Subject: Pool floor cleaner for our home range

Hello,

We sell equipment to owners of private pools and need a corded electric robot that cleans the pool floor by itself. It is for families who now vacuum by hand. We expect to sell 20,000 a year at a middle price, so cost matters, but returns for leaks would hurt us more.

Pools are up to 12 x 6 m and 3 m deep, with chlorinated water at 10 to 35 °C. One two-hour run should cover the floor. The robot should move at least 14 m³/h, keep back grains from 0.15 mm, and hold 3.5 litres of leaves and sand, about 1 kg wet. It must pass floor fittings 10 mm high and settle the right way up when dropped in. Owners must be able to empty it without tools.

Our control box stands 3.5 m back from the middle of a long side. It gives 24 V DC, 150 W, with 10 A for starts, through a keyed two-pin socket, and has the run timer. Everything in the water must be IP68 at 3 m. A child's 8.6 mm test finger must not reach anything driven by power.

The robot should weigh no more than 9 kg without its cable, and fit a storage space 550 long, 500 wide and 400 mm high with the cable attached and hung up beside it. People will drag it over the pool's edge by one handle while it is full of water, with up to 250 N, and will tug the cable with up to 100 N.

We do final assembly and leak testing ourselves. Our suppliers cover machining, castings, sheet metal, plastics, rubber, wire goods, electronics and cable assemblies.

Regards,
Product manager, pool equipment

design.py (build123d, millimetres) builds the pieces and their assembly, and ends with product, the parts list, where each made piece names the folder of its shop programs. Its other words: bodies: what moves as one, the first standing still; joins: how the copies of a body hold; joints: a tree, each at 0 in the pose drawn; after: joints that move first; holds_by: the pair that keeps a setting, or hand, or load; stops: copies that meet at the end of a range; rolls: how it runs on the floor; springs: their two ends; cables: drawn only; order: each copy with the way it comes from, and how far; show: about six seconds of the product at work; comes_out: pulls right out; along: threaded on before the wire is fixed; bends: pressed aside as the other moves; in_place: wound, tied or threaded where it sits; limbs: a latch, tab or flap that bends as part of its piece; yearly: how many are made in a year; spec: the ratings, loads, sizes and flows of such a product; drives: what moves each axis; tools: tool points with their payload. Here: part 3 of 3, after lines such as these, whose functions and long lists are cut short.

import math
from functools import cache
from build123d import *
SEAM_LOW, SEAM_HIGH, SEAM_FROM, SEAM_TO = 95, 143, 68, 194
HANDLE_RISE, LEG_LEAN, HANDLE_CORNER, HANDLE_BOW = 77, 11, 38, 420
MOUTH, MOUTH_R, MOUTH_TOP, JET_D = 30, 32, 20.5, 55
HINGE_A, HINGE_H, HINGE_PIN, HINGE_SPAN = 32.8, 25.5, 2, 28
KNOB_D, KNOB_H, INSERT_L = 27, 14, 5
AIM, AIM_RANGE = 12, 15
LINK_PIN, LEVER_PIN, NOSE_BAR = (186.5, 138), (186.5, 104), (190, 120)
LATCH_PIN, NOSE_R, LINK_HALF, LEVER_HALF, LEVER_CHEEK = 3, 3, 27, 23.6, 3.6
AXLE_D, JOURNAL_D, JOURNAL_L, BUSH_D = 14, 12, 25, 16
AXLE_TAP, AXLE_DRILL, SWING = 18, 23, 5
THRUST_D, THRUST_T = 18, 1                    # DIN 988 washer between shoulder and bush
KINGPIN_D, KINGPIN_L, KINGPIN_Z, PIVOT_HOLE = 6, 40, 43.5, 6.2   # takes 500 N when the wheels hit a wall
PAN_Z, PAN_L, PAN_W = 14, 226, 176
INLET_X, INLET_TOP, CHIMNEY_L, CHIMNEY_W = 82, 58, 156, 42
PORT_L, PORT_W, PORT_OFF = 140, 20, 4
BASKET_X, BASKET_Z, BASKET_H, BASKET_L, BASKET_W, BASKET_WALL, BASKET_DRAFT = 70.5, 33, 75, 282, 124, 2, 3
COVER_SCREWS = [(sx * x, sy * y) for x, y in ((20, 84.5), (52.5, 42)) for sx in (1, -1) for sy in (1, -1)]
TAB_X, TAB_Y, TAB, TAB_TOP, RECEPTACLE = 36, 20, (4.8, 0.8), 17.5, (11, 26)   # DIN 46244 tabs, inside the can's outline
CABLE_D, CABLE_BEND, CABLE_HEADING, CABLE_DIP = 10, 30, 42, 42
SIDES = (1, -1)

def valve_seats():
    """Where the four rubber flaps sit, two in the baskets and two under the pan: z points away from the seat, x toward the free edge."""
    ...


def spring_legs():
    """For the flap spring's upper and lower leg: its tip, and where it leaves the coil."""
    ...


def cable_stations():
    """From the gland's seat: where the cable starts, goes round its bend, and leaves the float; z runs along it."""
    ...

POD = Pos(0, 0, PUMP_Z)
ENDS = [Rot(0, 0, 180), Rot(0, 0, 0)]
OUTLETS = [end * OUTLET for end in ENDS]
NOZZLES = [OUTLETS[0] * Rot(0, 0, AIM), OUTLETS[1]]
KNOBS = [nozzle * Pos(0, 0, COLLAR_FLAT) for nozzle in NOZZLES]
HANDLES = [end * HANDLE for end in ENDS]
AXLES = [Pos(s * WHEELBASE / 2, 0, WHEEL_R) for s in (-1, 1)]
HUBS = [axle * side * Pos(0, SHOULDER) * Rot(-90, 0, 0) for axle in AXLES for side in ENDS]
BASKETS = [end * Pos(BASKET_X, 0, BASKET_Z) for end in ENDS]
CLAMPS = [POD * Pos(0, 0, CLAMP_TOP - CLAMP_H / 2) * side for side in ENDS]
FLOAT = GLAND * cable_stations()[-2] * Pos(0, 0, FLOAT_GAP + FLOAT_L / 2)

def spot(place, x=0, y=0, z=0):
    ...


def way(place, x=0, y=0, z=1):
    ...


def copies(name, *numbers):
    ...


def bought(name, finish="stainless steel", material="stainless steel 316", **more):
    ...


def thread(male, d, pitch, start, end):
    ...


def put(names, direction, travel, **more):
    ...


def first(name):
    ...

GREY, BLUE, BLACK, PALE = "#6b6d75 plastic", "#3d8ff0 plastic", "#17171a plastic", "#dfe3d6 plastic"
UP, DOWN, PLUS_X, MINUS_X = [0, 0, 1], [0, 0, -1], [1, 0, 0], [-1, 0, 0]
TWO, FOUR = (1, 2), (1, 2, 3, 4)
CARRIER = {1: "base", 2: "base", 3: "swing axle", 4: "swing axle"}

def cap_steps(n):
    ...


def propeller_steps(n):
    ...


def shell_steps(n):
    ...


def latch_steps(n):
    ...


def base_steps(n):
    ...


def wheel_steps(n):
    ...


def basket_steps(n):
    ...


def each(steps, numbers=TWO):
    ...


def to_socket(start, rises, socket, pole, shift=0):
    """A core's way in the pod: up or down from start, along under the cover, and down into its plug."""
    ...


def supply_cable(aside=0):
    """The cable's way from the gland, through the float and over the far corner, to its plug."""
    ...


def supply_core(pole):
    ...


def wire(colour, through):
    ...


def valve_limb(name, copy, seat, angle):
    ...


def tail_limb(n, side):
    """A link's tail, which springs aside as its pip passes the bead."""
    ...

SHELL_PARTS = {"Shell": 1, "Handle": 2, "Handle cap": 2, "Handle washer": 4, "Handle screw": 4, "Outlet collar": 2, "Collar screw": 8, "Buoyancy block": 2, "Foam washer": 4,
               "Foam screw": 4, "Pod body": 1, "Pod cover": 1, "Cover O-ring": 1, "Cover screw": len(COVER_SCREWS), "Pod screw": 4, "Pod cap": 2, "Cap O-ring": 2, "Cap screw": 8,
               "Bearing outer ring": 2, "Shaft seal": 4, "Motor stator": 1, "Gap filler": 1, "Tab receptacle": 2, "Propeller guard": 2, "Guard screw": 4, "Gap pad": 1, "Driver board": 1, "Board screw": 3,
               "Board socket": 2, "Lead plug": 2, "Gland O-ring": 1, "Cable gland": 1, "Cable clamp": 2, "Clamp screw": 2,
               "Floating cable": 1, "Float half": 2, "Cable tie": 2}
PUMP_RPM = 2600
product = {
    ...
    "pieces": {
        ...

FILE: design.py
        "Gap pad": bought("thermal gap pad 38 x 28 x 3.5, 3 W/m K", "#9fb4c8 rubber", "silicone", grams=10),
        "Gap filler": bought("two-part thermal gap filler, 1.5 W/m K", "#9fb4c8 rubber", "silicone", grams=14),
        "Tab receptacle": bought("insulated locking receptacle 4.8 x 0.8, crimped, 16 A", "#3d6fd0 plastic", "brass C260", grams=0.8),
        "Cable tie": bought("cable tie 4.8 mm, trimmed", "white plastic", "PA6", grams=0.5),
        "Board socket": bought("JST B2P-VH keyed header, 10 A", "white plastic", "PA6", grams=0.6),
        "Lead plug": bought("JST VHR-2N plug with crimp contacts, 10 A", "white plastic", "PA6", grams=1),
        "Supply plug": bought("rewireable keyed two-pin plug 24 V 10 A with sealing ring, IP68", "grey plastic", "PA6", grams=20),
        "Star knob": bought("star knob 27 with M5 x 8 stainless stud", BLACK, "PA6", grams=8, threads=[thread(True, 5, 0.8, [0, 0, 0], [0, 0, -8])]),
        "Knob insert": bought(f"INSERT M5x{INSERT_L}"),
        "Nozzle pin": bought("knurled pin 5 x 8"),
        "Flap pin": bought(f"knurled pin {HINGE_PIN} x {HINGE_SPAN}"),
        "Link pin": bought(f"knurled pin {LATCH_PIN} x 60"),
        "Lever pin": bought(f"knurled pin {LATCH_PIN} x 55"),
        "Kingpin": bought(f"knurled pin {KINGPIN_D} x {KINGPIN_L}, cold drawn"),
        "Thrust washer": bought(f"DIN 988 shim washer {JOURNAL_D} x {THRUST_D} x {THRUST_T}", grams=1.1),
        "Hub screw, thread lock": bought("ISO4762 M8x16", "blackened steel"),
        "Hook bolt": bought("ISO7045 M4x10"),
        "Hook nut": bought("ISO10511 M4"),
        "Propeller nut": bought("ISO7040 M5"),
        **{name: bought("large washer 4.3 x 16 x 1", grams=1.5) for name in ("Foam washer", "Handle washer")},
        "Board screw": bought("TAPPING 2.9x9.5"),
        "Cover screw": bought("TAPPING 3.5x22"),
        **{name: bought("TAPPING 3.5x13") for name in ("Collar screw", "Cap screw", "Guard screw", "Clamp screw")},
        **{name: bought("TAPPING 4.2x16") for name in ("Deck screw", "Handle screw", "Foam screw", "Pod screw")},
    },

    "bodies": {
        "base": ["Base-1"],
        "shell": [copy for name, count in SHELL_PARTS.items() for copy in copies(name, *range(1, count + 1))],
        "rotor": ["Pump shaft-1", "Motor armature-1", "Preload spring-1", *copies("Bearing inner ring", *TWO), *copies("Propeller", *TWO), *copies("Propeller nut", *TWO)],
        "swing axle": ["Axle-2", *copies("Thrust washer", 3, 4), *copies("Hub retainer", 3, 4), *copies("Hub screw, thread lock", 3, 4)],
        **{f"wheel {n}": [f"{name}-{n}" for name in ("Wheel body", "Wheel face", "Tyre", "Wheel bush")] for n in FOUR},
        **{f"nozzle {n}": [f"{name}-{n}" for name in ("Nozzle", "Knob insert", "Nozzle pin", "Flap pin", "Flap spring")] for n in TWO},
        **{f"knob {n}": [f"Star knob-{n}"] for n in TWO},
        **{f"flap {n}": [f"Outlet flap-{n}"] for n in TWO},
        **{f"link {n}": [f"Latch link-{n}", f"Link pin-{n}", f"Lever pin-{n}"] for n in TWO},
        **{f"lever {n}": [f"Latch lever-{n}"] for n in TWO},
    },
    # Not plain presses: the knob's insert is heat-set; the tyres are stretched on; the -X bearing's inner ring is a push fit against
    # the shaft's collar; the lead plugs also latch; the gland's nut and the ties on the float's slit spigots squeeze the cable
    # The polyester mesh doesn't fuse: the frames' PP is melted through it
    "joins": [
        ["Motor armature-1", "Pump shaft-1", "press"], ["Bearing inner ring-1", "Pump shaft-1", "press"], ["Float half-1", "Float half-2", "weld"],
        *([f"{a}-{n}", f"{b}-{n}", how] for n in TWO for a, b, how in (
            ("Handle cap", "Handle", "weld"), ("Knob insert", "Nozzle", "press"), ("Nozzle pin", "Nozzle", "press"), ("Flap pin", "Nozzle", "press"),
            ("Lever pin", "Latch link", "press"), ("Link pin", "Latch link", "press"), ("Bearing outer ring", "Pod cap", "press"), ("Basket lid", "Filter basket", "snap"), ("Lid filter mesh", "Basket lid", "weld"),
            ("Lead plug", "Board socket", "press"), ("Inlet flap", "Filter basket", "snap"))),
        ["Cable tie-1", "Float half-2", "tie"], ["Cable tie-2", "Float half-1", "tie"], ["Floating cable-1", "Cable gland-1", "press"],
        *([f"{a}-{n}", b, how] for n in TWO for a, b, how in (
            ("Kingpin", "Base-1", "press"), ("Drain flap", "Base-1", "snap"), ("Tab receptacle", "Motor stator-1", "press"), ("Cable clamp", "Floating cable-1", "clamp"),
            ("Filter basket", "Base-1", "rests"), ("Board socket", "Driver board-1", "solder"), ("Float half", "Floating cable-1", "press"))),
        *([f"{a}-{n}", f"Wheel body-{n}", how] for n in FOUR for a, how in (("Wheel bush", "press"), ("Wheel face", "snap"), ("Tyre", "press"))),
        *([f"Shaft seal-{n}", f"Pod cap-{(n + 1) // 2}", "press"] for n in FOUR),
        *([f"Side filter mesh-{n}", f"Filter basket-{(n + 1) // 2}", "weld"] for n in FOUR),
    ],
    "joints": [
        {"name": "shell lift", "type": "slide", "on": "base", "moves": "shell", "at": [0, 0, SEAM_HIGH], "axis": UP, "range": [0, 60], "comes_out": True,
         "after": {"lever 1": 80, "lever 2": 80, "link 1": 80, "link 2": 80}, "holds_by": "hand"},
        {"name": "pump", "type": "hinge", "on": "shell", "moves": "rotor", "at": spot(POD), "axis": PLUS_X},
        # the axle is knocked to one end of its slots when a wheel meets the pool's wall, so the robot backs off on a new curve
        {"name": "axle swing", "type": "hinge", "on": "base", "moves": "swing axle", "at": spot(AXLES[1]), "axis": UP, "range": [-SWING, SWING], "holds_by": "load"},
        *({"name": f"wheel {n}", "type": "hinge", "on": CARRIER[n], "moves": f"wheel {n}", "at": spot(HUBS[n - 1], z=JOURNAL_L / 2), "axis": [0, 1, 0]} for n in FOUR),
        *({"name": f"aim {n}", "type": "hinge", "on": "shell", "moves": f"nozzle {n}", "at": spot(OUTLETS[n - 1]), "axis": way(OUTLETS[n - 1]),
           "range": [-AIM_RANGE - aim, AIM_RANGE - aim], "after": {f"knob {n}": 180}, "holds_by": [f"Star knob-{n}", f"Outlet collar-{n}"]} for n, aim in zip(TWO, (AIM, 0))),
        *({"name": f"knob {n}", "type": "screw", "on": f"nozzle {n}", "moves": f"knob {n}", "at": spot(KNOBS[n - 1]), "axis": way(KNOBS[n - 1]), "pitch": 0.8, "range": [0, 6.5 * 360], "comes_out": True} for n in TWO),
        *({"name": f"flap {n}", "type": "hinge", "on": f"nozzle {n}", "moves": f"flap {n}", "at": spot(NOZZLES[n - 1], HINGE_A, 0, HINGE_H),
           "axis": way(NOZZLES[n - 1], 0, -1, 0), "range": [0, 80], "holds_by": "load"} for n in TWO),
        *({"name": f"link {n}", "type": "hinge", "on": "shell", "moves": f"link {n}", "at": spot(ENDS[n - 1], 0, *LINK_PIN), "axis": way(ENDS[n - 1], 1, 0, 0),
           "range": [0, 88], "after": {f"lever {n}": 80, f"detent {n}a": 3.5, f"detent {n}b": 3.5}, "holds_by": "hand"} for n in TWO),
        *({"name": f"lever {n}", "type": "hinge", "on": f"link {n}", "moves": f"lever {n}", "at": spot(ENDS[n - 1], 0, *LEVER_PIN), "axis": way(ENDS[n - 1], 1, 0, 0),
           "range": [0, 80], "holds_by": [f"Latch hook-{n}", f"Latch lever-{n}"]} for n in TWO),
    ],
    "stops": [{"joint": "shell lift", "at": 0, "between": ["Shell-1", "Base-1"]},
              *({"joint": "axle swing", "at": s * SWING, "between": ["Axle-2", "Base-1"]} for s in SIDES),
              *({"joint": f"flap {n}", "at": 0, "between": [f"Outlet flap-{n}", f"Nozzle-{n}"]} for n in TWO),
              *({"joint": f"link {n}", "at": 0, "between": [f"Latch link-{n}", "Shell-1"]} for n in TWO),
              *({"joint": f"lever {n}", "at": 0, "between": [f"Latch lever-{n}", "Base-1"]} for n in TWO)],
    "bends": [[f"Latch hook-{n}", f"Latch lever-{n}"] for n in TWO],
    "springs": [{"copy": f"Flap spring-{n}", "from": [f"nozzle {n}", spot(NOZZLES[n - 1], *spring_legs()[0][0])],
                 "to": [f"flap {n}", spot(NOZZLES[n - 1], *spring_legs()[1][0])]} for n in TWO],
    "limbs": [*(valve_limb(f"inlet {n}", f"Inlet flap-{n}", valve_seats()[n - 1], 70) for n in TWO), *(valve_limb(f"drain {n}", f"Drain flap-{n}", valve_seats()[n + 1], 20) for n in TWO),
              *(tail_limb(n, side) for n in TWO for side in SIDES)],
    "rolls": {"along": PLUS_X, "wheels": [[f"wheel {n}", f"Tyre-{n}"] for n in FOUR]},
    # The cable drops 2 V, so the motor turns at 2600 rpm: about 15.5 m3/h against 4 kPa and 9 N of thrust; a tenth comes in by seams and vents.
    # The working propeller takes 0.11 N m, the one behind the shut flap 0.13, the greased seals 0.04; the peak is what the 10 A limit gives.
    # Of the 55 W that are lost, 1.5 W/K pass through filler and bed and 1.1 W/K through the pod's air: in water at 35 C the can is at 60 and the winding at 110.
    "drives": [{"joint": "pump", "by": ["Motor stator-1", "Motor armature-1"], "rated": 0.3, "peak": 0.5, "speed": PUMP_RPM * 6}],
    "tools": [{"on": f"Filter basket-{n}", "at": spot(BASKETS[n - 1], z=BASKET_WALL), "payload_kg": 0.5} for n in TWO],
    # 24 V, 6.3 A (10 A peak): control box on the deck (left out; its switch cuts the rail) > plug > floating cable, 2 x AWG 16 > gland > J1 > 10 A fuse.
    # 5 V, 20 mA: regulator on the driver board, for the controller that times the reversals, ramps each start, and trips on stall or dry running (firmware left out).
    # Pump motor: MOSFET bridge (60 V, 35 A) over a shunt > J2 > two AWG 16 leads > receptacles on the motor's tabs > its thermal protector > brushes. No brake, encoder or other sensor.
    "cables": [
        {"d": CABLE_D, "finish": "#4d9bf5 rubber", "through": supply_cable()[len(cable_stations()) - 1:]},
        wire("red", supply_core(-1)), wire("black", supply_core(1)),
        wire("red", to_socket((TAB_X, -TAB_Y, TAB_TOP + 2), 1, 1, -1, -1)), wire("black", to_socket((TAB_X, TAB_Y, TAB_TOP + 2), 1, 1, 1)),
    ],
    "order": [
        first("Base-1"), *each(base_steps), put("Axle deck-1", UP, 60), put(copies("Deck screw", *FOUR), UP, 25), *each(wheel_steps, FOUR), *each(basket_steps),
        # the pod is built and leak-tested with its cable; shell and float are then threaded over the cable's free end, and the plug is wired last
        {"group": "top", "steps": [
            first("Pod body-1"), put("Motor stator-1", PLUS_X, 140),
            {"group": "rotor", "steps": [first("Pump shaft-1"), put("Motor armature-1", PLUS_X, 190), put("Preload spring-1", PLUS_X, 80)]}, put("@rotor", MINUS_X, 210), *each(cap_steps),
            {"put": ["Gap filler-1"], "in_place": "poured"},
            put("Gap pad-1", UP, 40), {"group": "board", "steps": [first("Driver board-1"), put(copies("Board socket", *TWO), UP, 15)]}, put("@board", UP, 40),
            put(copies("Board screw", 1, 2, 3), UP, 40), put(copies("Tab receptacle", *TWO), UP, 30), put(copies("Lead plug", *TWO), UP, 40),
            {"group": "cover", "steps": [
                first("Pod cover-1"), put("Cover O-ring-1", DOWN, 15), put("Gland O-ring-1", UP, 10), put("Cable gland-1", UP, 20), {"put": ["Floating cable-1"], "in_place": "threaded"},
                {"group": "clamp", "steps": [first("Cable clamp-1"), put("Cable clamp-2", [0, 1, 0], 20), *(put(f"Clamp screw-{n}", way(CLAMPS[n - 1], 0, 1, 0), 20) for n in TWO)]},
                put("@clamp", DOWN, 25)]},
            put("@cover", UP, 20), put(copies("Cover screw", *range(1, len(COVER_SCREWS) + 1)), UP, 25), *each(propeller_steps),
            {"group": "shell", "steps": [first("Shell-1"), *each(shell_steps)]}, put("@shell", UP, 240), put(copies("Pod screw", *FOUR), DOWN, 50),
            {"group": "float", "steps": [first("Float half-1"), put("Float half-2", way(FLOAT, z=-1), 10)]},
            {"put": ["@float"], "along": "Floating cable-1"}, {"put": copies("Cable tie", *TWO), "in_place": "tied"}]},
        put("@top", UP, 120), *each(latch_steps), put("Supply plug-1", UP, 30),
    ],
    "show": [
        {"move": {"pump": 1080, "flap 1": 70, "inlet 1": 55, "inlet 2": 55}, "seconds": 0.8},
        {"move": {"roll": 300, "pump": 4320}, "seconds": 1.8, "steady": True},
        {"move": {"flap 1": 0, "axle swing": SWING}, "seconds": 0.5},
        {"move": {"pump": 3240, "flap 2": 70}, "seconds": 0.6},
        {"move": {"roll": 0, "pump": 0}, "seconds": 1.8, "steady": True},
        {"move": {"flap 2": 0, "inlet 1": 0, "inlet 2": 0, "axle swing": 0}, "seconds": 0.5},
    ],
    "spec": {"grams": 8100, "size": [470, None, None], "volts": 24, "watts": 150, "ip": 68, "depth_m": 3, "celsius": [10, 35], "rpm": PUMP_RPM, "ambient": 60,
             "loads": [{"on": "Handle-1", "newtons": 150, "way": UP, "at": spot(HANDLES[0], z=HANDLE_RISE)},
                       {"on": "Handle-2", "newtons": 250, "way": [0.707, 0, 0.707], "at": spot(HANDLES[1], z=HANDLE_RISE)}],   # hauled out full of water
             "flows": [{"of": "water", "bar": 0.1, "in": [INLET_X + PORT_OFF, 0, PAN_Z + 10], "out": spot(NOZZLES[n - 1], MOUTH - 1),
                        "open": {"inlet 1": 60, "inlet 2": 60, f"flap {n}": 70}} for n in TWO]},
}
